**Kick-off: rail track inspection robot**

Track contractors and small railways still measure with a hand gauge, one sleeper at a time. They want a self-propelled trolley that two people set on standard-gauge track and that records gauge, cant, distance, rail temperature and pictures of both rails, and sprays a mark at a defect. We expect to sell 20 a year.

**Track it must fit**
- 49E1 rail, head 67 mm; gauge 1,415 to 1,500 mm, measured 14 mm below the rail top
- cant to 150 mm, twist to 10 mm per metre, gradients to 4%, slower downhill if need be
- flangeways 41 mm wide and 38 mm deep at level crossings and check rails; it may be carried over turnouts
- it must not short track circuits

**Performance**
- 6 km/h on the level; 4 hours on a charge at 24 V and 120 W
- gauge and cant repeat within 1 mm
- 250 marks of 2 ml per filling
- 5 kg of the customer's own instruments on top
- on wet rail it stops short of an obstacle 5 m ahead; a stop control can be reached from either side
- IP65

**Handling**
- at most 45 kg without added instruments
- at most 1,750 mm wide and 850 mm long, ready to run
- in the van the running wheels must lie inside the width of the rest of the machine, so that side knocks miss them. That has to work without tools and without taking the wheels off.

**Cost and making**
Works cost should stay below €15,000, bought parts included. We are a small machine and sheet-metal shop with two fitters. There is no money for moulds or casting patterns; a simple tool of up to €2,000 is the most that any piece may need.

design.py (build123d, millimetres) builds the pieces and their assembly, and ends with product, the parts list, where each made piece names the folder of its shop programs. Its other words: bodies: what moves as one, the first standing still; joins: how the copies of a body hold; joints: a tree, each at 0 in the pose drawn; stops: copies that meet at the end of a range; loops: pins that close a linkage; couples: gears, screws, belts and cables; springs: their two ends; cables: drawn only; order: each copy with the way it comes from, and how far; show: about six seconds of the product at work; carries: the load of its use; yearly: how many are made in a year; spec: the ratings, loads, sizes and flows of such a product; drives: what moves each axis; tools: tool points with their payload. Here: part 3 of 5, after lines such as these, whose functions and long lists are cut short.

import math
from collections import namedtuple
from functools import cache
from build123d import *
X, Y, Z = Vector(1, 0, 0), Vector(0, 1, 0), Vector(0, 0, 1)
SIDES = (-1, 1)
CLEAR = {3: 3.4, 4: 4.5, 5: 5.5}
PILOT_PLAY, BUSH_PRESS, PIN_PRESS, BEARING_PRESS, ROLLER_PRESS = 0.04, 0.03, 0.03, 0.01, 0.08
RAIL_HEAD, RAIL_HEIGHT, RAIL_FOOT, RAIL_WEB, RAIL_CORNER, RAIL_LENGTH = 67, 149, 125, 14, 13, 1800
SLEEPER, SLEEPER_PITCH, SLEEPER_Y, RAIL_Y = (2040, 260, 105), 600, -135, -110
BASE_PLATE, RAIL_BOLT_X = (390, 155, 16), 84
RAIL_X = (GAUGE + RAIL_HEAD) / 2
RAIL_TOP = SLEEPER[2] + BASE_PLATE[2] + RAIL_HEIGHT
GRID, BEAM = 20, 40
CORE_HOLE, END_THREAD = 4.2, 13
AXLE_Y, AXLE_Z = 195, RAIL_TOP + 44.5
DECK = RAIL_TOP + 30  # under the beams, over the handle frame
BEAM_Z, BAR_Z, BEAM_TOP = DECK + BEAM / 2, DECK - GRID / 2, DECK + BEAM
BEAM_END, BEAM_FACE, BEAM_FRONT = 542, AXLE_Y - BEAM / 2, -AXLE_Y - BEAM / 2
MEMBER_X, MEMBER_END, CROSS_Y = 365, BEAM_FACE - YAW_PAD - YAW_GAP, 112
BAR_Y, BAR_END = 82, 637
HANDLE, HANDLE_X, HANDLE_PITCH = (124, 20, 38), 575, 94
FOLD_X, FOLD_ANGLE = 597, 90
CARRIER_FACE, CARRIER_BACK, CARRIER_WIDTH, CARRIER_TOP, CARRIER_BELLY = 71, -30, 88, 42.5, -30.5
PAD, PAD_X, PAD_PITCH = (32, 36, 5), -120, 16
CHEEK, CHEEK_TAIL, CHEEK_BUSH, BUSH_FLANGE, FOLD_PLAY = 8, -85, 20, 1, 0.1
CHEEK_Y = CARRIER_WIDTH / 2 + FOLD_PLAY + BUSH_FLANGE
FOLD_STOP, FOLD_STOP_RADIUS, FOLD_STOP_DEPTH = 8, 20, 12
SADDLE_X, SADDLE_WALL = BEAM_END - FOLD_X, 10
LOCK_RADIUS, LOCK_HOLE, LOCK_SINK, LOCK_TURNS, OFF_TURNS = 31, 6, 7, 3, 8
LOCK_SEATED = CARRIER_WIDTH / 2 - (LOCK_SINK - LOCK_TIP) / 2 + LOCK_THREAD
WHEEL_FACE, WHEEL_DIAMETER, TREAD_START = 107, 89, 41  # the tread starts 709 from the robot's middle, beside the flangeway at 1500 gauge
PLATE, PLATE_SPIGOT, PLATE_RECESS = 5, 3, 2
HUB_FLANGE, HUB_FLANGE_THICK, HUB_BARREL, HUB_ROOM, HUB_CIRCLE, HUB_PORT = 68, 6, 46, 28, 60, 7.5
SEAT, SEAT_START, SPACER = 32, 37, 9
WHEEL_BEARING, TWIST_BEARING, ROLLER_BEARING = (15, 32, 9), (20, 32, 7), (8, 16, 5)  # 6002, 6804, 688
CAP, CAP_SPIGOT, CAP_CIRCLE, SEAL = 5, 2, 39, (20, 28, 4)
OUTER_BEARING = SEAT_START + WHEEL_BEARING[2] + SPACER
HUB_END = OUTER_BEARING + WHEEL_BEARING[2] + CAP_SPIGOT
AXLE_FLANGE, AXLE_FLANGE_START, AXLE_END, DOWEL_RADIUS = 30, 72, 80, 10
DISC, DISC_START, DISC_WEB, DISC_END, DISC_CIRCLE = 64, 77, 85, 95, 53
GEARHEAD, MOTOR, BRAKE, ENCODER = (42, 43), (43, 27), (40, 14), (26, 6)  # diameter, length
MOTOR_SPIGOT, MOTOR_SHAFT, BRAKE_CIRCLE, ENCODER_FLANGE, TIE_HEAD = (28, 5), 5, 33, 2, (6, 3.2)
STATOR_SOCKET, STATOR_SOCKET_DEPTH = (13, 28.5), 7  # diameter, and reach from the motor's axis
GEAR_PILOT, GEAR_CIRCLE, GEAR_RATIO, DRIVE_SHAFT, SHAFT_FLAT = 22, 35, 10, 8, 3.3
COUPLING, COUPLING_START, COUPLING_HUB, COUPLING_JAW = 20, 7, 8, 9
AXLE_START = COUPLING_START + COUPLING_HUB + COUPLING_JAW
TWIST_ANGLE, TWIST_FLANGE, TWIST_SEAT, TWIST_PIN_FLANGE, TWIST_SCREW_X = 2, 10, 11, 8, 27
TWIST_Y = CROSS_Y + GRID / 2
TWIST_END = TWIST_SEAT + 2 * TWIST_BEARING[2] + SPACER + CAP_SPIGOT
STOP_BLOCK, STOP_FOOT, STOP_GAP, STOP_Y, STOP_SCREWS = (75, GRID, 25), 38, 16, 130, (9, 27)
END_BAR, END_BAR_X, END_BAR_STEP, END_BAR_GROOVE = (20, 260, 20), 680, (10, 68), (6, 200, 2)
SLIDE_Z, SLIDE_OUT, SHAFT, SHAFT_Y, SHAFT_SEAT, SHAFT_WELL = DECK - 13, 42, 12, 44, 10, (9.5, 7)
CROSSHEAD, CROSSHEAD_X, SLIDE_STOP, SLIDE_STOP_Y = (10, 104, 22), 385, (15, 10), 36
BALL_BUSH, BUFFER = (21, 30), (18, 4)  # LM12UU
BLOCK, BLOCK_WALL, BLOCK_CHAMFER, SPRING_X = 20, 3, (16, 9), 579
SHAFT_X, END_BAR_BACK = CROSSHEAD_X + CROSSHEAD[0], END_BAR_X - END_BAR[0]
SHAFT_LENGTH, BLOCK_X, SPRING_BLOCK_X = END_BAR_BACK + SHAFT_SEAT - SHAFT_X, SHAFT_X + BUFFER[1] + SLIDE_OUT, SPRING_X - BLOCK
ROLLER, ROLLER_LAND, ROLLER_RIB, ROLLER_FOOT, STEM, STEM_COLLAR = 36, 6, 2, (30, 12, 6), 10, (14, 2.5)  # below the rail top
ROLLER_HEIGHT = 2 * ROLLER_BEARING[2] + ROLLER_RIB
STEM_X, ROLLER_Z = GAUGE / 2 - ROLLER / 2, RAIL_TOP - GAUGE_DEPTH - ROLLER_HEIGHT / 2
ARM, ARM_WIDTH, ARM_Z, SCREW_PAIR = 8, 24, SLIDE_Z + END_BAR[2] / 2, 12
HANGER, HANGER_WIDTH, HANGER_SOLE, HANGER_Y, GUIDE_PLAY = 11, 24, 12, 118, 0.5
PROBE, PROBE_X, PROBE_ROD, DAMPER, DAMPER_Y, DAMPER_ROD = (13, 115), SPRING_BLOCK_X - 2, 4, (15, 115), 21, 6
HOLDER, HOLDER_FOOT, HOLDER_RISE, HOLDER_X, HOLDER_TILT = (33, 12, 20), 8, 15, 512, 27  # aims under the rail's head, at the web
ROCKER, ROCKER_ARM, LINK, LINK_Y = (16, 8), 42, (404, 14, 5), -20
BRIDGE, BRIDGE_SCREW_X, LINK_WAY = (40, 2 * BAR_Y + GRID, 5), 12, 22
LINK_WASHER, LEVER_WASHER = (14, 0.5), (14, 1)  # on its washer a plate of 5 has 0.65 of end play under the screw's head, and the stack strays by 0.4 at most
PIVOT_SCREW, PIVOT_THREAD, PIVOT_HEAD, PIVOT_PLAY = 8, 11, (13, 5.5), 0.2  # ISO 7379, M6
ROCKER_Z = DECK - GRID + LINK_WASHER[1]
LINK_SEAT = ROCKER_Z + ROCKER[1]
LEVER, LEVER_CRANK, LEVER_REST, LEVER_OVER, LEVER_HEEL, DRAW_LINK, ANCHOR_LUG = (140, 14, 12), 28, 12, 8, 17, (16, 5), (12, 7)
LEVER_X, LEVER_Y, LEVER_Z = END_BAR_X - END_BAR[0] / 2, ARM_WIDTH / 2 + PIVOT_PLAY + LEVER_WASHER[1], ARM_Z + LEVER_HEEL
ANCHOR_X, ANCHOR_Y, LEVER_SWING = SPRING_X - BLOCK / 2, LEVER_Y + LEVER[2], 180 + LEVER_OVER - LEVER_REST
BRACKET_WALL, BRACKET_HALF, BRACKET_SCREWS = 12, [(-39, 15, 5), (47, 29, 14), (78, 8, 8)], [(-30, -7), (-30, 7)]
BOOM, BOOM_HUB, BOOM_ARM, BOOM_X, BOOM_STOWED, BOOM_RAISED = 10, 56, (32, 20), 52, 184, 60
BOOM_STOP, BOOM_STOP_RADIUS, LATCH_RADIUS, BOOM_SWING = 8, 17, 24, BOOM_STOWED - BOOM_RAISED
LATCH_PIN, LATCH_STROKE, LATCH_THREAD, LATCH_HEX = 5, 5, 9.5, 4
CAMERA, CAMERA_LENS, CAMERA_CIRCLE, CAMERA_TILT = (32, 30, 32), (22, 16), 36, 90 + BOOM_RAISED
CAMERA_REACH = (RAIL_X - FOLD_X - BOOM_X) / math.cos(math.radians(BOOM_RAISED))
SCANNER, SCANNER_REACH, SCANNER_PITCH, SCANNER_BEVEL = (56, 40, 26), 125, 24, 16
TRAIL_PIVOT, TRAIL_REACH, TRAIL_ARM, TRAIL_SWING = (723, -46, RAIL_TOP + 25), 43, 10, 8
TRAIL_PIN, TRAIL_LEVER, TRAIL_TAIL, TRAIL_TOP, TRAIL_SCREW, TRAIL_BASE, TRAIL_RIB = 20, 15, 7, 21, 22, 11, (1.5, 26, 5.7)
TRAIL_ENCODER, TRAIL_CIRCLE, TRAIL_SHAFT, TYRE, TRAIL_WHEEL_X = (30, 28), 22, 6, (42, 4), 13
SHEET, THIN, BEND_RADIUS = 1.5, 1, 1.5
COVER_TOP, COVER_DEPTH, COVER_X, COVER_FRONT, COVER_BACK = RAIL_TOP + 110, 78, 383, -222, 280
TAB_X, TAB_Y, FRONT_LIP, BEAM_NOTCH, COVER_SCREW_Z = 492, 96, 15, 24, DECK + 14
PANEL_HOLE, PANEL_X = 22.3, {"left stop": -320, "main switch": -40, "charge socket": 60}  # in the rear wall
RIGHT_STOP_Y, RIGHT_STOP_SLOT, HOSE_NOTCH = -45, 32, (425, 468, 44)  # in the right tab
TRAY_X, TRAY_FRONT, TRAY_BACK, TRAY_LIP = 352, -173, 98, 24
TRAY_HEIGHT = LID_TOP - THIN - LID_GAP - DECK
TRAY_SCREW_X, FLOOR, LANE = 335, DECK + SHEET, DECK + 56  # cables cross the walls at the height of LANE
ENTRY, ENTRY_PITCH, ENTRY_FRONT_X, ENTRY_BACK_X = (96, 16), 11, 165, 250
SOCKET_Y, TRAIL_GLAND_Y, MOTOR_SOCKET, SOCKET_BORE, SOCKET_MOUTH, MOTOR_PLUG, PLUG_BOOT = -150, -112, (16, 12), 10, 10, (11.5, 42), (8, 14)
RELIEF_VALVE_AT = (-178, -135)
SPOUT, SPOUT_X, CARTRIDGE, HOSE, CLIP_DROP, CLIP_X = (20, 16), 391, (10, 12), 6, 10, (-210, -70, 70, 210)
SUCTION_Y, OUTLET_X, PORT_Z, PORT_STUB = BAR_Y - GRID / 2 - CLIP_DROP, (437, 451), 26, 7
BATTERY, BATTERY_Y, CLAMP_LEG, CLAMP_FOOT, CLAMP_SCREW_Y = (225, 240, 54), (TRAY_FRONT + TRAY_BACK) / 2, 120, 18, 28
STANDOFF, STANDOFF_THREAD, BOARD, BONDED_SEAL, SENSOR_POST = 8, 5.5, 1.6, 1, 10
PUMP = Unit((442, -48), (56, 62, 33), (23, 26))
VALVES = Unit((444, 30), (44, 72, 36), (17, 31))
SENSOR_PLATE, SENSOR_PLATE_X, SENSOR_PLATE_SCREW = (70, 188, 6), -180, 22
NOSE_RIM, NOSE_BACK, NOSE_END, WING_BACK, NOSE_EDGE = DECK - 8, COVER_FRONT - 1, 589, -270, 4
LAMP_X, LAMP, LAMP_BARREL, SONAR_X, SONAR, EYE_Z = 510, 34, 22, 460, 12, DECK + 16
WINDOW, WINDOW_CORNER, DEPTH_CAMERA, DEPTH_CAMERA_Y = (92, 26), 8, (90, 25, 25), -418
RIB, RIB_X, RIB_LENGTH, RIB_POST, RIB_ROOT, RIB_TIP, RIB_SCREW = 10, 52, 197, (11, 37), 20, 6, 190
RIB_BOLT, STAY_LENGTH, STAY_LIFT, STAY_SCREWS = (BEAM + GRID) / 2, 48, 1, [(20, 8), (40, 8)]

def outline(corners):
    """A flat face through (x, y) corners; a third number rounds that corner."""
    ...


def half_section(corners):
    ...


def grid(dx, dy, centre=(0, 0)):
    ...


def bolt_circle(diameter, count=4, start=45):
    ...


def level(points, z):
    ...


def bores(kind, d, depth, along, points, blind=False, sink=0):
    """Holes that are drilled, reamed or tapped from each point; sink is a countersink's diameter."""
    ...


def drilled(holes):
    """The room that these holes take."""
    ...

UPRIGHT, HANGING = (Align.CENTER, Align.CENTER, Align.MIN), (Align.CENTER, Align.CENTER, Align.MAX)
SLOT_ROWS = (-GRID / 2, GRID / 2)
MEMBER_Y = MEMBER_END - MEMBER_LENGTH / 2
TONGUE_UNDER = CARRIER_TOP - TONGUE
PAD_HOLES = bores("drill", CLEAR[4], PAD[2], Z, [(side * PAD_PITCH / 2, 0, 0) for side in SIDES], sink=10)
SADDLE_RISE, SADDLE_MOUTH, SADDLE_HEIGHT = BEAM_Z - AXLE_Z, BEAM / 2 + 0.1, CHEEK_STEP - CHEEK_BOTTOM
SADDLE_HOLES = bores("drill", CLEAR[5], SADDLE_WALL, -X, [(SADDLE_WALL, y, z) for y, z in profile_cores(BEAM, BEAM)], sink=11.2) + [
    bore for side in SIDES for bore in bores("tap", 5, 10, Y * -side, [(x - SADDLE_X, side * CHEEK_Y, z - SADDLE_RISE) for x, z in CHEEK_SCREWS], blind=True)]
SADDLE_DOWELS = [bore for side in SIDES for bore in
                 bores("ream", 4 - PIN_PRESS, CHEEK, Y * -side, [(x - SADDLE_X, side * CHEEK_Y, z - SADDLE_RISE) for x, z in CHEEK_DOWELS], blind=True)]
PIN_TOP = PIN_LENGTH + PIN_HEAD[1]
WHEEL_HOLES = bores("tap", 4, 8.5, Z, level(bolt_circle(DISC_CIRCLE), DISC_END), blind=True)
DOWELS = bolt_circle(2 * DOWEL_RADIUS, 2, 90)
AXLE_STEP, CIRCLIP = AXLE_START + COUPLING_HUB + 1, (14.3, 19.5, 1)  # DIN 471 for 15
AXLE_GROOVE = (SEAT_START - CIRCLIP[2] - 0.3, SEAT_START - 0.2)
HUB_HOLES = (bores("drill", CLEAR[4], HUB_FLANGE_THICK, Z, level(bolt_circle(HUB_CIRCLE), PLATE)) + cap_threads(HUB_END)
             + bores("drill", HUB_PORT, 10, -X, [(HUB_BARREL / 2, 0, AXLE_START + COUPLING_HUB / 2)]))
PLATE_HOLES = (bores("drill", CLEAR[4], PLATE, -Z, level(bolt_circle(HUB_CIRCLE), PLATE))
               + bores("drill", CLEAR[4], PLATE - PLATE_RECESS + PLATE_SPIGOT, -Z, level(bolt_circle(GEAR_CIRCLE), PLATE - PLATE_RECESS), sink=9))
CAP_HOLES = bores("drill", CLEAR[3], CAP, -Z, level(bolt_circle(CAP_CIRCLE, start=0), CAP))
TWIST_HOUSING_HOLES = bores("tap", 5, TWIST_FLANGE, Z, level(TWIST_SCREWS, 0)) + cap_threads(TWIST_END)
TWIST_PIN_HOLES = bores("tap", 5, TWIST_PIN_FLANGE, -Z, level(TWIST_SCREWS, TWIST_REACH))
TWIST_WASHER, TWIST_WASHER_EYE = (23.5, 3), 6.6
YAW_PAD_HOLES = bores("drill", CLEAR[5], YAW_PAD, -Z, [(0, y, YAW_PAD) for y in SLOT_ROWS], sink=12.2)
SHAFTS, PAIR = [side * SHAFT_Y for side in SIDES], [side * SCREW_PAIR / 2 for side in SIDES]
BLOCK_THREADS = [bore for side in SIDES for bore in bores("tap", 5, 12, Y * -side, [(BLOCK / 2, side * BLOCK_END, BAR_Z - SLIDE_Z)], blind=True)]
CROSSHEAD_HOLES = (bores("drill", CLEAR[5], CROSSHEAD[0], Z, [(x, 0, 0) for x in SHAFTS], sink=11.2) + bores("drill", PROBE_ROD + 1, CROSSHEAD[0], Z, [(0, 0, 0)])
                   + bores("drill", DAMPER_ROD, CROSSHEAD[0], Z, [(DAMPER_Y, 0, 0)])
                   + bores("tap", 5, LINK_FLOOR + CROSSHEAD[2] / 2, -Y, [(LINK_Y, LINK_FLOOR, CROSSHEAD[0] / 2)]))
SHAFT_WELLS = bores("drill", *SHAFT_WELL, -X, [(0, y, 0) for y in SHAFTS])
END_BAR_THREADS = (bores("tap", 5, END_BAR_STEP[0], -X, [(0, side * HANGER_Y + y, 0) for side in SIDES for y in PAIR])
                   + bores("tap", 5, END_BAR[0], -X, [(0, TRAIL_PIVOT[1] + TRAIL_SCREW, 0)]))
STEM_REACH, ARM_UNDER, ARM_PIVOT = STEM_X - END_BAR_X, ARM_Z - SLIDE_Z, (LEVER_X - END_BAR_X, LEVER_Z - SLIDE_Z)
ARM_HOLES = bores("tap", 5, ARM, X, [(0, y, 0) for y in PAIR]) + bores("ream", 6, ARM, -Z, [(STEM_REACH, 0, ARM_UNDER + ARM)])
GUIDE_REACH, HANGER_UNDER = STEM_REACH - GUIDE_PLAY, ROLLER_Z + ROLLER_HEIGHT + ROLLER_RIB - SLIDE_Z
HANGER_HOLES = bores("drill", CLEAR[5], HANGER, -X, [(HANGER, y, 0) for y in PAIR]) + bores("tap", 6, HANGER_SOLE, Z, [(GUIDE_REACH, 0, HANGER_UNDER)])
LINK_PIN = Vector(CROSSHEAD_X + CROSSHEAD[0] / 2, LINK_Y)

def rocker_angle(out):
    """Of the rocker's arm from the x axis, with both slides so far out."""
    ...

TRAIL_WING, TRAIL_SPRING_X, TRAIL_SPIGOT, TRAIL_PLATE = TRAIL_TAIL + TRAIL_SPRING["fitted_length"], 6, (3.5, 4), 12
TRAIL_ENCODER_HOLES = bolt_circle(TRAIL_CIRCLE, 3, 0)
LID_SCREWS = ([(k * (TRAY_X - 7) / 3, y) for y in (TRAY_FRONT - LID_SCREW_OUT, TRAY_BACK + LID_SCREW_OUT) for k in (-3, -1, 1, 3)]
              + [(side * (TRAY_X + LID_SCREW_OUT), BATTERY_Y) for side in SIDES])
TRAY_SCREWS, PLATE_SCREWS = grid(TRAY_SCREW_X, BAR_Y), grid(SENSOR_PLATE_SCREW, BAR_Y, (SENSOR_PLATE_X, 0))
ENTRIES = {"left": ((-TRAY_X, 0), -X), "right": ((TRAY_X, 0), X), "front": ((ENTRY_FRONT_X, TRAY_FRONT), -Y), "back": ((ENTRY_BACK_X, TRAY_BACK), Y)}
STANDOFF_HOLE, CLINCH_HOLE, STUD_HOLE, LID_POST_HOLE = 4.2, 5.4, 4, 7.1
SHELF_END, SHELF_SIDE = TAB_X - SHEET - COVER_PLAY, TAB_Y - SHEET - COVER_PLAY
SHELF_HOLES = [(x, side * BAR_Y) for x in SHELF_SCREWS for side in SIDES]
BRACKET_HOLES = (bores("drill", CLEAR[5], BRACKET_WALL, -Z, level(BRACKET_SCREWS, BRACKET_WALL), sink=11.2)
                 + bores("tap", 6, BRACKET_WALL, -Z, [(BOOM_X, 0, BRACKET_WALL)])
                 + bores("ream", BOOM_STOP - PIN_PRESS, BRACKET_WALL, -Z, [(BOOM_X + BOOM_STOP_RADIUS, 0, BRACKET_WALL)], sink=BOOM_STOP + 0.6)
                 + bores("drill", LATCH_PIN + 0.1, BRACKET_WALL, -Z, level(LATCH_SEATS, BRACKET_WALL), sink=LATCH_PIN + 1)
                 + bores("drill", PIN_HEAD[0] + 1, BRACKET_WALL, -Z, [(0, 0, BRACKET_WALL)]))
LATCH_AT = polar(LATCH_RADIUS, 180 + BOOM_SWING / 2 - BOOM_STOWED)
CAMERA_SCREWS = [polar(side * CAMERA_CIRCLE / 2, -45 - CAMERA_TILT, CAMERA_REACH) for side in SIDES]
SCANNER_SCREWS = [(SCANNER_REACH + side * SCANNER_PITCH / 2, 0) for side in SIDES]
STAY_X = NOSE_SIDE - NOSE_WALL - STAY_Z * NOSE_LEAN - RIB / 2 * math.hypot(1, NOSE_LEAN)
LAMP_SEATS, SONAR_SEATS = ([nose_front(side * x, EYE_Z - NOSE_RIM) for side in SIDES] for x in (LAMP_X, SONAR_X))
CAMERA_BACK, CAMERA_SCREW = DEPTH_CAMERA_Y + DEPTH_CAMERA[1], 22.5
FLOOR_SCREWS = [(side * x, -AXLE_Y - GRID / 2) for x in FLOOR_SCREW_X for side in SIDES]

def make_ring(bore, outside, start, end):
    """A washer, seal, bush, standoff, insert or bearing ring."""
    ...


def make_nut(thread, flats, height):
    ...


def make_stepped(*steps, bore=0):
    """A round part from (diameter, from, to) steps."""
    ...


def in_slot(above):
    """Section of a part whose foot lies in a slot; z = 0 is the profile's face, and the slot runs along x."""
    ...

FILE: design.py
def make_hose_clip():
    with BuildPart() as clip:
        extrude(in_slot([(5.5, CLIP_DROP + 5.5, 5), (5.5, 0), (2.9, 0)]), 4, both=True)
        add(drilled(bores("drill", HOSE + 0.2, 8, X, [(-4, 0, CLIP_DROP)])), mode=Mode.SUBTRACT)
    return clip.part


def make_standoff():
    with BuildPart() as standoff:
        Cylinder(STANDOFF_HOLE / 2, STANDOFF, align=UPRIGHT)
        add(make_stepped((3, STANDOFF - STANDOFF_THREAD, STANDOFF)), mode=Mode.SUBTRACT)
    return standoff.part


def make_sensor_post():
    with BuildPart() as post:
        add(make_nut(5, 10, SENSOR_POST))
        add(make_stepped((5, -8, 2)))
    return post.part


def make_latch_body():
    with BuildPart() as body:
        add(make_nut(6, 10, LATCH_HEX))
        add(make_stepped((8, -LATCH_THREAD, LATCH_HEX)))
        Hole(LATCH_PIN / 2 + 0.02, 20)
    return body.part


def make_latch_pin():
    """Its spring drops it into a hole of the bracket at each end of the boom's swing."""
    knob = LATCH_HEX + LATCH_STROKE
    with BuildPart() as pin:
        revolve(half_section([(0, -LATCH_THREAD), (LATCH_PIN / 2, -LATCH_THREAD, 0.5), (LATCH_PIN / 2, knob), (5, knob),
                              (7, knob + 2), (7, knob + 6, 1), (0, knob + 6)]), Axis.Z)
    return pin.part


def make_circlip():
    with BuildPart() as clip:
        add(make_ring(*CIRCLIP[:2], 0, CIRCLIP[2]))
        Box(CIRCLIP[1], 2, 4, align=(Align.MIN, Align.CENTER, Align.CENTER), mode=Mode.SUBTRACT)
    return clip.part


def make_tyre():
    with BuildPart() as tyre:
        Torus(sum(TYRE) / 2, TYRE[1] / 2)
    return tyre.part


SHAFT_THREADS = bores("tap", 5, END_THREAD, Z, [(0, 0, 0)], blind=True) + bores("tap", 5, END_THREAD, -Z, [(0, 0, SHAFT_LENGTH)], blind=True)


def make_slide_shaft():
    with BuildPart() as shaft:
        revolve(half_section([(0, 0), (SHAFT / 2 - 0.01, 0, 0.5), (SHAFT / 2 - 0.01, SHAFT_LENGTH, 0.5), (0, SHAFT_LENGTH)]), Axis.Z)
        add(drilled(SHAFT_THREADS), mode=Mode.SUBTRACT)
    return shaft.part


def make_handle():
    length, width, height = HANDLE
    with BuildPart() as handle:
        with BuildSketch(Plane.XZ):
            add(outline([(-length / 2, 0), (length / 2, 0), (length / 2 - 10, height, 9), (10 - length / 2, height, 9)]))
            add(outline([(-39, -1), (39, -1), (37, height - 10, 6), (-37, height - 10, 6)]), mode=Mode.SUBTRACT)
        extrude(amount=width / 2, both=True)
        fillet([edge for edge in handle.edges() if edge.center().Z > 1 and abs(edge.center().Y) > width / 2 - 1], 2.5)
        with Locations(*[(side * HANDLE_PITCH / 2, 0, height) for side in SIDES]):
            CounterBoreHole(CLEAR[5] / 2, 4.75, height - 7)
    return handle.part


# ---------------------------------------------------------------- drive units, along the axle from the carrier's face

GEAR_BACK = -PLATE_SPIGOT - GEARHEAD[1]
MOTOR_BACK = GEAR_BACK - MOTOR[1]
BRAKE_BACK = MOTOR_BACK - BRAKE[1]
TIE_SCREWS = bolt_circle(GEAR_CIRCLE, 2)
GEAR_THREADS = bores("tap", 4, 8, -Z, level(bolt_circle(GEAR_CIRCLE), -PLATE_SPIGOT), blind=True) + bores("tap", 3, 8, Z, level(TIE_SCREWS, GEAR_BACK), blind=True)
PINION_START, PINION_END = GEAR_BACK + MOTOR_SPIGOT[1] + 1, GEAR_BACK + MOTOR_SPIGOT[1] + 11
BRAKE_SCREWS = bolt_circle(BRAKE_CIRCLE, 2, 0)
STATOR_THREADS = bores("tap", 3, 6, Z, level(BRAKE_SCREWS, MOTOR_BACK), blind=True)


def make_gearhead():
    pilot_radius, face, room = (GEAR_PILOT - PILOT_PLAY) / 2, -PLATE_SPIGOT, MOTOR_SPIGOT[0] / 2
    with BuildPart() as case:
        revolve(half_section([(room, GEAR_BACK), (GEARHEAD[0] / 2, GEAR_BACK), (GEARHEAD[0] / 2, face, 0.5), (pilot_radius, face), (pilot_radius, face + 2, 0.3),
                              (4.03, face + 2), (4.03, face - 12), (room, face - 12)]), Axis.Z)
        add(drilled(GEAR_THREADS), mode=Mode.SUBTRACT)
    return case.part


def make_gearhead_output():
    end = COUPLING_START + COUPLING_HUB
    with BuildPart() as output:
        add(make_stepped((27, PINION_START - 0.9, -PLATE_SPIGOT - 12.1), (DRIVE_SHAFT - 0.02, -PLATE_SPIGOT - 12.1, end)))
        add(make_stepped((9, GEAR_BACK, PINION_END + 1)), mode=Mode.SUBTRACT)
        with Locations((SHAFT_FLAT, 0, end)):
            Box(2, DRIVE_SHAFT, COUPLING_HUB + 2, align=(Align.MIN, Align.CENTER, Align.MAX), mode=Mode.SUBTRACT)
    return output.part


def make_motor_stator():
    """A pilot centres it on the gearhead and two tie screws clock it, so that its socket lies on the fold axis."""
    mouth = Plane((0, STATOR_SOCKET[1], -CARRIER_FACE), z_dir=-Y)
    with BuildPart() as stator:
        add(make_stepped((MOTOR[0], MOTOR_BACK, GEAR_BACK), (MOTOR_SPIGOT[0] - PILOT_PLAY, GEAR_BACK, GEAR_BACK + MOTOR_SPIGOT[1]), bore=MOTOR_SHAFT + 0.06))
        with Locations(mouth):
            Cylinder(STATOR_SOCKET[0] / 2, STATOR_SOCKET[1] - BRAKE[0] / 2 - 0.2, align=UPRIGHT)
            Cylinder(SOCKET_BORE / 2, STATOR_SOCKET_DEPTH, align=UPRIGHT, mode=Mode.SUBTRACT)
        add(make_stepped((25, MOTOR_BACK + 4, GEAR_BACK - 4)), mode=Mode.SUBTRACT)
        ties = level(TIE_SCREWS, MOTOR_BACK)
        add(drilled(STATOR_THREADS + bores("drill", CLEAR[3], MOTOR[1], Z, ties) + bores("drill", *TIE_HEAD, Z, ties)), mode=Mode.SUBTRACT)
    return stator.part


def make_motor_rotor():
    return make_stepped((MOTOR_SHAFT, BRAKE_BACK - ENCODER[1] + 2, PINION_END), (24, MOTOR_BACK + 4.1, GEAR_BACK - 4.1))


def make_motor_brake():
    with BuildPart() as brake:
        add(make_stepped((BRAKE[0], BRAKE_BACK, MOTOR_BACK), bore=MOTOR_SHAFT + 1))
        add(make_stepped((27, MOTOR_BACK - 5.2, MOTOR_BACK - 1.8)), mode=Mode.SUBTRACT)
        with Locations(*BRAKE_SCREWS):
            Hole(CLEAR[3] / 2, -2 * BRAKE_BACK)
    return brake.part


def make_motor_encoder():
    """It reads a magnet in the end of the motor's shaft."""
    with BuildPart() as encoder:
        add(make_stepped((ENCODER[0], BRAKE_BACK - ENCODER[1], BRAKE_BACK), (BRAKE[0], BRAKE_BACK - ENCODER_FLANGE, BRAKE_BACK)))
        add(make_stepped((MOTOR_SHAFT + 1, BRAKE_BACK - ENCODER[1] + 1.5, BRAKE_BACK)), mode=Mode.SUBTRACT)
        with Locations(*BRAKE_SCREWS):
            Hole(CLEAR[3] / 2, -2 * BRAKE_BACK)
    return encoder.part


def jaws(starts, angle):
    """Sectors of the coupling, as a sketch."""
    with BuildSketch() as sketch:
        for start in starts:
            Polygon((0, 0), *[(COUPLING * math.cos(math.radians(turn)), COUPLING * math.sin(math.radians(turn))) for turn in (start, start + angle)], align=None)
        Circle(COUPLING / 2, mode=Mode.INTERSECT)
        Circle(5, mode=Mode.SUBTRACT)
    return sketch.sketch


def make_coupling_hub():
    with BuildPart() as hub:
        add(make_ring(DRIVE_SHAFT, COUPLING, 0, COUPLING_HUB))
        extrude(Plane.XY.offset(COUPLING_HUB) * jaws((20, 200), 50), COUPLING_JAW - 0.5, dir=Z)
        add(drilled(bores("tap", 4, 7, -X, [(COUPLING / 2, 0, COUPLING_HUB / 2)])), mode=Mode.SUBTRACT)
    return hub.part


def make_coupling_spider():
    with BuildPart() as spider:
        add(make_ring(6, COUPLING, 0, COUPLING_JAW))
        extrude(jaws((20, 110, 200, 290), 50), COUPLING_JAW, dir=Z, mode=Mode.SUBTRACT)
    return spider.part


# ---------------------------------------------------------------- sensors and electrics

def make_probe_body():
    with BuildPart() as body:
        add(make_stepped((PROBE[0] - 0.05, 0, PROBE[1])))
        add(make_stepped((PROBE_ROD + 0.06, 30, PROBE[1])), mode=Mode.SUBTRACT)
    return body.part


ROD_COLLAR, DAMPER_COLLAR, ROD_THREAD = PROBE_X - SHAFT_X, SPRING_BLOCK_X - SHAFT_X, CROSSHEAD[0] + 8


def make_probe_rod():
    return make_stepped((PROBE_ROD, 30 + SLIDE_OUT + 5, ROD_COLLAR + ROD_THREAD), (8, ROD_COLLAR - 3, ROD_COLLAR))


def make_damper_body():
    with BuildPart() as body:
        add(make_stepped((5, -10, 0), (DAMPER[0], 0, DAMPER[1])))
        add(make_stepped((DAMPER_ROD + 0.06, 30, DAMPER[1])), mode=Mode.SUBTRACT)
    return body.part


def make_damper_rod():
    return make_stepped((DAMPER_ROD, 30 + SLIDE_OUT + 5, DAMPER_COLLAR), (10, DAMPER_COLLAR - 3, DAMPER_COLLAR), (5, DAMPER_COLLAR, DAMPER_COLLAR + ROD_THREAD))


TRAIL_ENCODER_THREADS = bores("tap", 3, 8, -Z, level([(-y, x) for x, y in TRAIL_ENCODER_HOLES], 0), blind=True)


def make_trail_encoder():
    with BuildPart() as case:
        add(make_stepped((TRAIL_ENCODER[0], -TRAIL_ENCODER[1], 0), (12, 0, 3)))
        add(make_stepped((TRAIL_SHAFT + 0.04, -22, 3), (14.2, -20.1, -15.9)), mode=Mode.SUBTRACT)
        add(drilled(TRAIL_ENCODER_THREADS), mode=Mode.SUBTRACT)
    return case.part


def make_trail_shaft():
    end = TRAIL_WHEEL_X + 10
    with BuildPart() as shaft:
        add(make_stepped((TRAIL_SHAFT - 0.02, -21, end), (14, -20, -16)))
        with Locations((2.5, 0, end)):
            Box(2, TRAIL_SHAFT, 12, align=(Align.MIN, Align.CENTER, Align.MAX), mode=Mode.SUBTRACT)
    return shaft.part


def make_module(unit):
    """A cased unit on a 2 mm base with four screw holes."""
    length, width, height = unit.size
    with BuildPart() as module:
        with BuildSketch():
            RectangleRounded(length, width, 3)
            with Locations(*grid(*unit.holes)):
                Circle(CLEAR[3] / 2, mode=Mode.SUBTRACT)
        extrude(amount=2)
        with BuildSketch(Plane.XY.offset(2)):
            RectangleRounded(*((length - 20, width) if length > width else (length, width - 20)), 3)
        extrude(amount=height - 2)
    return module.part


PUMP_PORTS = [Plane((-PUMP.size[0] / 2, -SUCTION_Y - PUMP.at[1], PORT_Z), z_dir=-X), Plane((0, PUMP.size[1] / 2 - 10, PORT_Z), z_dir=Y)]
VALVE_PORTS = [Plane((PUMP.at[0] - VALVES.at[0], 10 - VALVES.size[1] / 2, PORT_Z), z_dir=-Y),
               *[Plane((x - VALVES.at[0], VALVES.size[1] / 2 - 10, PORT_Z), z_dir=Y) for x in OUTLET_X]]


def make_ported(unit, ports, depth):
    """The pump or the valves, with a stub and a passage at each port."""
    with BuildPart() as ported:
        add(make_module(unit))
        with Locations(*ports):
            Cylinder(HOSE / 2, PORT_STUB, align=UPRIGHT)
        add(drilled([bore for port in ports for bore in bores("drill", 3.5, PORT_STUB + depth, -port.z_dir, [port.offset(PORT_STUB).origin])]), mode=Mode.SUBTRACT)
    return ported.part


def make_battery():
    with BuildPart() as battery:
        Box(*BATTERY, align=UPRIGHT)
        fillet(battery.edges(), 4)
    return battery.part


def make_entry_plate(cables):
    """Its two halves close round cables that keep their plugs, and are pressed into a cut-out that is a little smaller."""
    with BuildPart() as plate:
        with BuildSketch():
            RectangleRounded(ENTRY[0] + 8, ENTRY[1] + 8, 8)
        extrude(amount=2.5)
        with BuildSketch():
            RectangleRounded(ENTRY[0] + 0.3, ENTRY[1] + 0.3, 5)
        extrude(amount=-4)
        for at, d in zip(GridLocations(ENTRY_PITCH, 0, len(cables), 1).locations, cables):
            if d:
                with Locations(at):
                    Hole(d / 2)
    return plate.part


def make_gland():
    with BuildPart() as gland:
        add(make_nut(8, 15, 3.5))
        add(make_stepped((12, -8, 0), (12, 3.5, 5.5), (16.7, 5.5, 17), (14, 17, 22)))
        Hole(3.25)
    return gland.part


def make_motor_socket():
    thread_size, depth = MOTOR_SOCKET
    with BuildPart() as socket:
        add(make_stepped((thread_size, -depth, 0), (20, 0, 3), (14, 3, SOCKET_MOUTH)))
        add(make_stepped((SOCKET_BORE, 0, SOCKET_MOUTH)), mode=Mode.SUBTRACT)
    return socket.part


def make_motor_plug():
    """Moulded onto each end of the drive's lead, and slim enough to pass the pivot pin; its sealing lips grip in the socket."""
    (body, length), (boot, boot_length) = MOTOR_PLUG, PLUG_BOOT
    return make_stepped((SOCKET_BORE + 0.3, 0, SOCKET_MOUTH), (body, SOCKET_MOUTH, length - boot_length), (boot, length - boot_length, length))


def make_vent(thread_size, head, height):
    with BuildPart() as vent:
        add(make_stepped((thread_size, -9, 0), (head, 0, height - 4), (head - 4, height - 4, height - 2.5), (head, height - 2.5, height)))
        add(make_stepped((thread_size - 5, -9, height - 4)), mode=Mode.SUBTRACT)
    return vent.part


def make_panel_part(head, height):
    """A 22 mm panel unit: barrel, bezel and head."""
    with BuildPart() as part:
        add(make_stepped((22, -34, 0), (29, 0, 4), (16, 4, height - 10), (head, height - 10, height)))
        fillet(part.edges().sort_by(Axis.Z)[-1], 4)
    return part.part


def make_lamp():
    with BuildPart() as lamp:
        add(make_stepped((LAMP_BARREL, -18, 0), (LAMP, 0, 3)))
        fillet(lamp.edges().sort_by(Axis.Z)[-1], 2)
    return lamp.part


DEPTH_THREADS = bores("tap", 3, 6, -Y, [(side * CAMERA_SCREW, 0, 0) for side in SIDES], blind=True)


def make_rail_camera():
    length, width, _ = CAMERA
    with BuildPart() as camera:
        Box(*CAMERA)
        with Locations(Plane.YZ.offset(length / 2)):
            Cylinder(CAMERA_LENS[0] / 2, CAMERA_LENS[1], align=UPRIGHT)
        add(drilled(bores("drill", CLEAR[3], width, Y, [(x, -width / 2, z) for x, z in bolt_circle(CAMERA_CIRCLE, 2, -45)])), mode=Mode.SUBTRACT)
    return camera.part


def make_scanner():
    """Laser and receiver look out of the bevel; the fan lies across the rail, over the crown and the gauge face."""
    length, width, height = SCANNER
    with BuildPart() as scanner:
        Box(*SCANNER)
        chamfer(scanner.edges().filter_by(Axis.Y).group_by(Axis.X)[-1].sort_by(Axis.Z)[0], SCANNER_BEVEL)
        with BuildSketch(Plane(((length - SCANNER_BEVEL) / 2, 0, (SCANNER_BEVEL - height) / 2), x_dir=Y, z_dir=X - Z)):
            with GridLocations(width / 2, 0, 2, 1):
                RectangleRounded(12, 16, 2)
        extrude(amount=-1, mode=Mode.SUBTRACT)
        add(drilled(bores("drill", CLEAR[3], width, Y, [(side * SCANNER_PITCH / 2, -width / 2, 0) for side in SIDES])), mode=Mode.SUBTRACT)
    return scanner.part


def make_depth_camera():
    with BuildPart() as camera:
        with BuildSketch(Plane.XZ):
            RectangleRounded(*DEPTH_CAMERA[::2], 8)
        extrude(amount=DEPTH_CAMERA[1])
        add(drilled(bores("drill", 8, 0.6, Y, [(x, -DEPTH_CAMERA[1], 0) for x in (-32, -17, 12, 32)]) + DEPTH_THREADS), mode=Mode.SUBTRACT)
    return camera.part


def make_block(length, width, height):
    """An antenna in its self-adhesive case."""
    with BuildPart() as block:
        with BuildSketch():
            RectangleRounded(length, width, 4)
        extrude(amount=height)
    return block.part


def make_weather_sensor():
    with BuildPart() as sensor:
        Box(64, 18, 3, align=UPRIGHT)
        Box(34, 18, 20, align=UPRIGHT)
        with Locations((0, 0, 20)), GridLocations(5, 0, 5, 1):
            Box(2, 12, 4, mode=Mode.SUBTRACT)
        with GridLocations(50, 0, 2, 1):
            Hole(CLEAR[5] / 2)
    return sensor.part


# ---------------------------------------------------------------- display track

def make_rail():
    head, web, foot = RAIL_HEAD / 2, RAIL_WEB / 2, RAIL_FOOT / 2
    half = [(foot, 0), (foot, 10, 3), (32, 14), (web, 27, 12), (web, RAIL_HEIGHT - 50, 8), (head, RAIL_HEIGHT - 40, 3), (head, RAIL_HEIGHT, RAIL_CORNER)]
    with BuildPart() as rail:
        extrude(Plane.XZ * outline(half + [(-x, z, *radius) for x, z, *radius in half[::-1]]), RAIL_LENGTH / 2, both=True)
    return rail.part


def make_sleeper():
    with BuildPart() as sleeper:
        Box(*SLEEPER, align=UPRIGHT)
        chamfer(sleeper.edges(), 3)
    return sleeper.part

def make_rail_fastening():
    """Ribbed base plate with two bolts, nuts and tension clamps."""
    length, width, thick = BASE_PLATE
    loop = [(58, 22, 20), (58, 68, 26), (100, 70, 44), (122, 60, 26), (122, 20, 22), (92, 20, 44), (RAIL_BOLT_X, 6, 44)]
    with BuildPart() as fastening:
        Box(*BASE_PLATE, align=UPRIGHT)
        with Locations(*grid(length / 2 - 28, 42)):
            Hole(13)
        for side in SIDES:
            with Locations((side * (RAIL_FOOT / 2 + 21), 0, thick)):
                Box(41, width - 10, 22, align=UPRIGHT)
            with Locations((side * RAIL_BOLT_X, 0, thick)):
                add(make_stepped((22, 0, 80), (46, 42, 47)))
                with Locations((0, 0, 47)):
                    add(make_nut(20, 39, 22))
            for end in SIDES:
                with BuildLine() as path:
                    Spline(*[(side * x, end * y, thick + z) for x, y, z in loop])
                with BuildSketch(Plane(path.line @ 0, z_dir=path.line % 0)):
                    Circle(6.5)
                sweep()
            with Locations((side * (RAIL_FOOT / 2 - 4), 0, thick + 11.3)):
                Box(12, 60, 4, align=UPRIGHT)
        with Locations((0, 0, thick)):
            add(make_rail(), mode=Mode.SUBTRACT)
    return fastening.part


# ---------------------------------------------------------------- where the copies stand

def seat(at, out, along=None):
    """A place whose z points out of a face."""
    return Location(Plane(at, x_dir=along, z_dir=out))


def within(frames, *places):
    return [frame * place for frame in frames for place in places]


def up(z):
    return Pos(0, 0, z)


def spots(points, z=0):
    return [Pos(x, y, z) for x, y in points]


def on(holes, grip=0):
    """Screws in these holes, with their heads grip above the mouths."""
    return [seat(bore.at - bore.along * grip, -bore.along) for bore in holes]


def over(seats, grip):
    return within(seats, up(grip))


def at_unit(unit, z):
    return Pos(*unit.at, z)


FLIP, HALF_TURN, ALONG_X = Rot(180, 0, 0), Rot(0, 0, 180), Rot(0, 90, 0)
CORNER_NAMES, SIDE_NAMES = ("front left", "front right", "rear left", "rear right"), ("left", "right")
CORNER_SIGNS = [(sx, sy) for sy in SIDES for sx in SIDES]
HALVES = [HALF_TURN, Location()]
CORNERS = [Pos(sx * FOLD_X, sy * AXLE_Y, AXLE_Z) * HALVES[sx > 0] for sx, sy in CORNER_SIGNS]
AXLES = within(CORNERS, Pos(CARRIER_FACE, 0, 0) * ALONG_X)
DRIVEN = AXLES[:2]
DRIVE_CASES = [axle * turn for axle, turn in zip(DRIVEN, HALVES)]  # both sockets point rearward


def fork(side, reach):
    """At each corner, the place on the fold axis, reach from the carrier's middle toward the robot's -y or +y."""
    return [seat((sx * FOLD_X, sy * AXLE_Y + side * reach, AXLE_Z), Y * side, X * sx) for sx, sy in CORNER_SIGNS]


def cheeks(side):
    return [corner * Pos(0, side * sx * (CHEEK_Y + CHEEK / 2) + CHEEK / 2, 0) * Rot(90, 0, 0) for corner, (sx, _) in zip(CORNERS, CORNER_SIGNS)]


def both_forks(reach):
    return [place for pair in zip(fork(-1, reach), fork(1, reach)) for place in pair]


def behind_cheeks(depth):
    """At both rear corners, the place on the fold axis so far behind the stop cheek; x points outward and z up."""
    return [corner * Pos(0, side * (CHEEK_Y + CHEEK + depth), 0) for corner, side in zip(CORNERS[2:], SIDES)]


def on_booms(depth, x=0, z=0):
    """On both booms, so far behind their front faces; x runs along the boom."""
    return within(behind_cheeks(BRACKET_WALL + PIVOT_PLAY / 2 + depth), Pos(BOOM_X, 0, 0) * Rot(0, -BOOM_STOWED, 0) * Pos(x, 0, z))


def boom_seats(depth, points):
    return [seat((boom * Pos(x, 0, z)).position, Y) for boom in on_booms(depth) for x, z in points]


def on_slides(x, y=0):
    return within(HALVES, Pos(x, y, SLIDE_Z))


def along_shafts(*xs):
    return within(HALVES, *[Pos(x, y, SLIDE_Z) * ALONG_X for x in xs for y in SHAFTS])


SADDLES = within(CORNERS, Pos(SADDLE_X, 0, SADDLE_RISE))
PADS = within(CORNERS, Pos(PAD_X, 0, TONGUE_UNDER - PAD[2]))
TWIST = seat((0, TWIST_Y, BEAM_Z), Y, X)
CAPS = [*over(AXLES, HUB_END), TWIST * up(TWIST_END)]
STOPS = [Pos(side * MEMBER_X, STOP_Y, BEAM_TOP) * Rot(0, 0, 90) for side in SIDES]
SHAFT_BLOCKS, SPRING_BLOCKS, END_BARS = on_slides(BLOCK_X), on_slides(SPRING_BLOCK_X), on_slides(END_BAR_X)
CROSSHEADS, HANGERS = within(on_slides(CROSSHEAD_X), seat((0, 0, 0), X, Y)), within(END_BARS, *[Pos(0, side * HANGER_Y, 0) for side in SIDES])
STEMS, GUIDES = within(END_BARS, Pos(STEM_REACH, 0, ARM_UNDER)), within(HANGERS, Pos(GUIDE_REACH, 0, ROLLER_Z - SLIDE_Z))
ROLLERS = over(STEMS, ROLLER_Z - ARM_Z) + GUIDES
PROBES, DAMPERS = within(on_slides(PROBE_X), ALONG_X * FLIP), within(on_slides(SPRING_BLOCK_X, DAMPER_Y)[:1], ALONG_X * FLIP)
HOLDER_SEATS = [seat((sx * HOLDER_X, sy * (BAR_Y + GRID / 2), BAR_Z), Y * sy, X) for sx, sy in CORNER_SIGNS]
HOLDERS = [seat(place.position, Y * sy, Z.rotate(Axis.Y, sx * HOLDER_TILT)) for place, (sx, sy) in zip(HOLDER_SEATS, CORNER_SIGNS)]
AIMS = [holder * seat((HOLDER_RISE, sx * sy * -HOLDER[1] / 2, HOLDER[2] / 2), Y * (-sx * sy)) for holder, (sx, sy) in zip(HOLDERS, CORNER_SIGNS)]
BRACKETS, LATCHES = fork(1, CHEEK_Y + CHEEK)[2:], boom_seats(BOOM, [LATCH_AT])
LEVER_PLACE = seat((LEVER_X, LEVER_Y, LEVER_Z), Y, -X.rotate(Axis.Y, LEVER_REST))
CRANK_PIN, ANCHOR = LEVER_PLACE * Pos(LEVER_CRANK, 0, LEVER[2]), Vector(ANCHOR_X, ANCHOR_Y, LEVER_Z)
ANCHOR_PIN = seat(ANCHOR, Y, CRANK_PIN.position - ANCHOR)
BRIDGE_PLACE, ROCKER_PLACE = up(DECK - GRID - BRIDGE[2]), up(ROCKER_Z) * Rot(0, 0, rocker_angle(0))
ROCKER_PIN = (ROCKER_PLACE * Pos(ROCKER_ARM, 0, ROCKER[1])).position
LINKS = within(HALVES, seat(ROCKER_PIN, Z, LINK_PIN + Z * LINK_SEAT - ROCKER_PIN))
LINK_PINS = [*within(LINKS, Location(), Pos(LINK[0], 0, 0)), ROCKER_PLACE * FLIP, ANCHOR_PIN, CRANK_PIN]
TRAIL = Pos(*TRAIL_PIVOT)
TRAIL_AXLE = TRAIL * Pos(0.1, -TRAIL_REACH, 0) * ALONG_X
SHELVES, YAW_PADS = within(HALVES, up(DECK)), [seat((side * MEMBER_X, MEMBER_END, BEAM_Z), Y, X) for side in SIDES]
PLATE_PLACE, POSTS = Pos(SENSOR_PLATE_X, 0, FLOOR + BONDED_SEAL + SENSOR_POST), DECK + STANDOFF
BEAM_SEATS = [seat((x, BEAM_FRONT, z), -Y) for x, z in grid(MEMBER_X, GRID / 2, (0, BEAM_Z))]
TWIST_PIN_SEATS = within([TWIST], *on(TWIST_PIN_HOLES, BEAM))
ENTRY_SEATS = {wall: seat((*at, LANE), out, Z.cross(out)) for wall, (at, out) in ENTRIES.items()}
GLAND_SEATS, SOCKET_SEATS = ([seat((side * TRAY_X, y, LANE), X * side) for side in SIDES] for y in (TRAIL_GLAND_Y, SOCKET_Y))
STATOR_SOCKETS, RELIEF_SEAT = fork(1, STATOR_SOCKET[1] - STATOR_SOCKET_DEPTH)[:2], seat((*RELIEF_VALVE_AT, DECK), -Z)
PANEL_SEATS = {**{name: seat((x, COVER_BACK, LANE), Y) for name, x in PANEL_X.items()}, "right stop": seat((SHELF_END, RIGHT_STOP_Y, LANE), X, Y)}
COVER_SEATS = within(HALVES, seat((SHELF_END, 0, COVER_SCREW_Z), X))
NOSE = up(NOSE_RIM)
LAMPS, SONARS = (within([NOSE], *[seat(*s) for s in seats]) for seats in (LAMP_SEATS, SONAR_SEATS))
WEATHER_X = ENTRY_BACK_X - 3.5 * ENTRY_PITCH
WEATHER = seat((WEATHER_X, TWIST_Y, BEAM_Z + GRID / 2), Y, X)

# Seats on the slots, with x along the slot
HANDLE_SEATS = [Pos(sx * HANDLE_X + end * HANDLE_PITCH / 2, sy * BAR_Y, DECK) for sx, sy in CORNER_SIGNS for end in SIDES]
SHELF_SEATS, TRAY_SEATS, PLATE_SEATS = within(SHELVES, *spots(SHELF_HOLES)), spots(TRAY_SCREWS, DECK), spots(PLATE_SCREWS, DECK)
BRIDGE_SEATS = [seat((x, y, DECK - GRID), -Z, X) for x, y in grid(BRIDGE_SCREW_X, BAR_Y)]
BAR_SEATS = [seat((x, y, DECK), -Z, Y) for x, y in grid(MEMBER_X, BAR_Y)]
STOP_SEATS = within(STOPS, *[Pos(x, 0, 0) for x in STOP_SCREWS])
SLIDE_STOP_SEATS = within(HALVES, seat((MEMBER_X, SLIDE_STOP_Y, DECK), -Z, Y))
FLOOR_SEATS = [seat((x, y, DECK), -Z, X) for x, y in FLOOR_SCREWS]
WEATHER_SEATS = within([WEATHER], Pos(-25, 0, 0), Pos(25, 0, 0))
RIB_SEATS = [seat((side * x, BEAM_FRONT, DECK + RIB_BOLT), -Y, X) for x in (RIB_X, STAY_X) for side in SIDES]
SLOT_SEATS = {"bars": HANDLE_SEATS + SHELF_SEATS + TRAY_SEATS + PLATE_SEATS + BRIDGE_SEATS + HOLDER_SEATS, "members": BAR_SEATS + STOP_SEATS + SLIDE_STOP_SEATS,
              "beam": FLOOR_SEATS + RIB_SEATS, "cross": WEATHER_SEATS}

PLACES = {
    "Sleeper": [Pos(0, SLEEPER_Y + k * SLEEPER_PITCH, 0) for k in (-1, 0, 1)],
    "Rail fastening": [Pos(side * RAIL_X, SLEEPER_Y + k * SLEEPER_PITCH, SLEEPER[2]) for k in (-1, 0, 1) for side in SIDES],
    "Rail": [Pos(side * RAIL_X, RAIL_Y, RAIL_TOP - RAIL_HEIGHT) for side in SIDES],

    "Front beam": [Pos(0, -AXLE_Y, BEAM_Z)],
    "Rear beam": [Pos(0, AXLE_Y, BEAM_Z)],
    "Side member": [Pos(side * MEMBER_X, MEMBER_Y, BEAM_Z) * Rot(0, 0, 90) for side in SIDES],
    "Cross member": [Pos(0, CROSS_Y, BEAM_Z)],
    "Handle bar": [Pos(0, side * BAR_Y, BAR_Z) for side in SIDES],
    "Slot nut": [place for seats in SLOT_SEATS.values() for place in seats],
    "Crush sleeve": BEAM_SEATS + TWIST_PIN_SEATS,
    "Beam screw": BEAM_SEATS,
    "Member screw": [seat((side * (MEMBER_X + GRID / 2), CROSS_Y, BEAM_Z + z), X * side) for side in SIDES for z in SLOT_ROWS],
    "Bar screw": over(BAR_SEATS, GRID),
    "Handle": [Pos(sx * HANDLE_X, sy * BAR_Y, DECK) for sx, sy in CORNER_SIGNS],
    "Handle screw": over(HANDLE_SEATS, 7),

    "Saddle": SADDLES,
    "Saddle screw": within(SADDLES, *on(SADDLE_HOLES[:4])),
    "Cheek dowel": within(SADDLES, *on(SADDLE_DOWELS, -CHEEK)),
    "Lock cheek": cheeks(-1),
    "Stop cheek": cheeks(1),
    "Cheek screw": within(SADDLES, *on(SADDLE_HOLES[4:], CHEEK)),
    "Fold bush": both_forks(CHEEK_Y),
    "Pivot pin": both_forks(CARRIER_WIDTH / 2),
    "Cable liner": fork(1, CARRIER_WIDTH / 2 + PIN_TOP)[:2],
    "Fold stop pin": [up(FOLD_STOP_RADIUS) * place for place in fork(1, CARRIER_WIDTH / 2 - FOLD_STOP_DEPTH)],
    "Pin plug": fork(-1, CARRIER_WIDTH / 2 + PIN_TOP) + fork(1, CARRIER_WIDTH / 2 + PIN_TOP)[2:],
    "Lock screw": within(fork(-1, LOCK_SEATED), Pos(LOCK_RADIUS, 0, 0)),
    "Carrier": CORNERS,
    "Tongue pad": PADS,
    "Pad screw": within(PADS, *on(PAD_HOLES, -0.52)),

    "Motor plate": AXLES,
    "Hub": AXLES,
    "Hub plug": within(AXLES, *on(HUB_HOLES[-1:])),
    "Hub screw": within(AXLES, *spots(bolt_circle(HUB_CIRCLE), PLATE + HUB_FLANGE_THICK)),
    "Wheel bearing inner ring": within(AXLES, up(SEAT_START), up(OUTER_BEARING)),
    "Wheel bearing outer ring": within(AXLES, up(SEAT_START), up(OUTER_BEARING)),
    "Bearing spacer": [*over(AXLES, OUTER_BEARING - SPACER), TWIST * up(TWIST_SEAT + TWIST_BEARING[2])],
    "Bearing cap": CAPS,
    "Cap screw": within(CAPS, *on(CAP_HOLES)),
    "Lip seal": over(CAPS[:4], CAP - SEAL[2]),
    "Axle": AXLES,
    "Axle sleeve": over(AXLES, OUTER_BEARING - SPACER),
    "Circlip": over(AXLES, AXLE_GROOVE[1] - CIRCLIP[2]),
    "Drive dowel": within(AXLES, *spots(DOWELS, AXLE_END - 5)),
    "Insulating disc": AXLES,
    "Disc screw": within(AXLES, *on(WHEEL_HOLES, DISC_END - DISC_START)),
    "Wheel": AXLES,
    "Wheel screw": over(AXLES, DISC_WEB),
    "Wheel plug": over(AXLES, WHEEL_FACE - 1),

    **dict.fromkeys(("Gearhead output", "Sun pinion", "Motor rotor", "Brake disc"), DRIVEN),
    **dict.fromkeys(("Gearhead", "Motor stator", "Motor brake", "Motor encoder"), DRIVE_CASES),
    "Motor screw": within(DRIVE_CASES, *on(GEAR_THREADS[4:], MOTOR[1] - TIE_HEAD[1])),
    "Brake screw": within(DRIVEN, *on(STATOR_THREADS, BRAKE[1] + ENCODER_FLANGE)),
    "Gearhead screw": within(DRIVEN, *on(PLATE_HOLES[4:], -0.02)),
    "Coupling hub": within(DRIVEN, up(COUPLING_START), up(AXLE_START + COUPLING_HUB) * FLIP),
    "Coupling spider": over(DRIVEN, COUPLING_START + COUPLING_HUB),
    "Coupling screw": within(DRIVEN, *[seat((SHAFT_FLAT + 6, 0, z + COUPLING_HUB / 2), X) for z in (COUPLING_START, AXLE_START)]),

    "Twist housing": [TWIST],
    "Twist pin": [TWIST],
    "Twist bearing inner ring": within([TWIST], up(TWIST_SEAT), up(TWIST_SEAT + TWIST_BEARING[2] + SPACER)),
    "Twist bearing outer ring": within([TWIST], up(TWIST_SEAT), up(TWIST_SEAT + TWIST_BEARING[2] + SPACER)),
    "Twist sleeve": [TWIST * up(TWIST_SEAT + TWIST_BEARING[2])],
    "Twist washer": [TWIST * up(TWIST_SEAT) * FLIP],
    "Twist end screw": [TWIST * up(TWIST_SEAT - TWIST_WASHER[1]) * FLIP],
    "Twist housing screw": within([TWIST], *on(TWIST_HOUSING_HOLES[:4], GRID)),
    "Twist pin screw": TWIST_PIN_SEATS,
    "Yaw pad": YAW_PADS,
    "Yaw pad screw": within(YAW_PADS, *on(YAW_PAD_HOLES, -0.52)),
    "Twist stop": STOPS,
    "Twist stop screw": over(STOP_SEATS, STOP_BLOCK[2]),
    "Twist buffer": within(STOPS, Pos(AXLE_Y - STOP_Y, 0, STOP_GAP)),

    "Shaft block": SHAFT_BLOCKS,
    "Spring block": SPRING_BLOCKS,
    "Block screw": within([block for pair in zip(SHAFT_BLOCKS, SPRING_BLOCKS) for block in pair], *on(BLOCK_THREADS, GRID)),
    "Ball bush": along_shafts(BLOCK_X + BLOCK_WALL, SPRING_X - BLOCK_WALL - BALL_BUSH[1]),
    **dict.fromkeys(("Slide shaft", "Slide buffer"), along_shafts(SHAFT_X)),
    "Gauge spring": along_shafts(SPRING_X),
    "Slide stop": SLIDE_STOP_SEATS,
    "Crosshead": CROSSHEADS,
    "Crosshead screw": within(CROSSHEADS, *on(CROSSHEAD_HOLES[:2])),
    **dict.fromkeys(("End bar", "Slide arm"), END_BARS),
    "End bar screw": within(END_BARS, *on(SHAFT_WELLS, -SHAFT_WELL[1])),
    "Arm screw": within(END_BARS, *on(ARM_HOLES[:2], END_BAR[0])),
    "Roller stem": STEMS,
    "Stem nut": over(STEMS, ARM),
    "Hanger": HANGERS,
    "Hanger screw": within(HANGERS, *on(HANGER_HOLES[:2])),
    "Gauge roller": ROLLERS,
    "Roller shim": over(ROLLERS, ROLLER_BEARING[2]) + over(GUIDES, ROLLER_HEIGHT),
    "Roller bearing inner ring": within(ROLLERS, up(0), up(ROLLER_BEARING[2] + ROLLER_RIB)),
    "Roller bearing outer ring": within(ROLLERS, up(0), up(ROLLER_BEARING[2] + ROLLER_RIB)),
    "Roller washer": within(ROLLERS[:2], FLIP),
    "Roller screw": within(ROLLERS[:2], up(-0.8) * FLIP),
    "Foot": GUIDES,
    "Guide screw": within(GUIDES, up(ROLLER_HEIGHT + ROLLER_RIB) * FLIP),
    "Gauge probe": PROBES,
    "Gauge probe rod": PROBES,
    "Probe nut": over(PROBES, ROD_COLLAR + CROSSHEAD[0]),
    "Probe screw": within(SHAFT_BLOCKS, Pos(BLOCK / 2, 0, -(PROBE[0] - 0.05) / 2 - 6) * FLIP),
    **dict.fromkeys(("Slide damper", "Slide damper rod"), DAMPERS),
    "Damper nut": over(DAMPERS, DAMPER_COLLAR + CROSSHEAD[0]),

    "Rocker bridge": [BRIDGE_PLACE],
    "Bridge screw": over(BRIDGE_SEATS, BRIDGE[2]),
    "Rocker": [ROCKER_PLACE],
    "Link": over(LINKS, LINK_WASHER[1]),
    **dict.fromkeys(("Link screw", "Link washer"), LINK_PINS),
    "Draw lever": [LEVER_PLACE],
    **dict.fromkeys(("Lever screw", "Lever washer"), [LEVER_PLACE * FLIP]),
    "Draw link": [ANCHOR_PIN * up(LINK_WASHER[1])],

    "Sensor holder": HOLDERS,
    "Holder screw": over(HOLDER_SEATS, HOLDER[2]),
    "Rail thermometer": AIMS[:2],
    "Spray nozzle": AIMS[2:],
    "Sensor bracket": BRACKETS,
    "Bracket screw": within(BRACKETS, *on(BRACKET_HOLES[:2])),
    "Boom stop pin": within(BRACKETS, Pos(BOOM_X + BOOM_STOP_RADIUS, 0, 0)),
    "Boom pivot screw": within(BRACKETS, Pos(BOOM_X, 0, BRACKET_WALL)),
    "Camera boom": within(on_booms(BOOM / 2), Pos(0, BOOM / 2, 0) * Rot(90, 0, 0)),
    "Latch": LATCHES,
    "Latch pin": over(LATCHES, -LATCH_STROKE),
    "Rail camera": within(on_booms(BOOM + CAMERA[1] / 2, CAMERA_REACH), Rot(0, CAMERA_TILT, 0)),
    "Camera screw": boom_seats(BOOM + CAMERA[1], CAMERA_SCREWS),
    "Profile scanner": within(on_booms(BOOM + SCANNER[1] / 2, SCANNER_REACH), HALF_TURN),
    "Scanner screw": boom_seats(BOOM + SCANNER[1], SCANNER_SCREWS),

    "Trail bracket": [TRAIL],
    "Trail bracket screw": within(END_BARS[1:], *on(END_BAR_THREADS[-1:], TRAIL_BASE)),
    "Trail arm": [TRAIL * Pos(0.1, 0, 0)],
    "Pivot insert": [TRAIL * ALONG_X],
    "Trail pivot screw": [TRAIL * ALONG_X],
    "Trail stop pin": [TRAIL * Pos(-TRAIL_PLATE, -TRAIL_PIN, 0) * ALONG_X],
    "Trail spring": [TRAIL * seat((TRAIL_SPRING_X, TRAIL_TAIL, TRAIL_LEVER), Y)],
    "Distance encoder": [TRAIL_AXLE],
    "Distance encoder shaft": [TRAIL_AXLE],
    "Encoder screw": within([TRAIL_AXLE], *on(TRAIL_ENCODER_THREADS, TRAIL_ARM)),
    "Distance wheel": [TRAIL_AXLE * up(TRAIL_WHEEL_X + 20) * FLIP],
    "Distance tyre": [TRAIL_AXLE * up(TRAIL_WHEEL_X + 15)],
    "Distance wheel screw": [TRAIL_AXLE * seat((2.5 + 6, 0, TRAIL_WHEEL_X + 5), X)],

    "Tray": [up(DECK)],
    **dict.fromkeys(("Bonded seal ring", "Bonded seal lip"), over(TRAY_SEATS + PLATE_SEATS, SHEET)),
    "Tray screw": over(TRAY_SEATS, SHEET + BONDED_SEAL),
    "Gasket": [up(DECK + TRAY_HEIGHT)],
    "Lid post": spots(LID_SCREWS, DECK + TRAY_HEIGHT - SHEET),
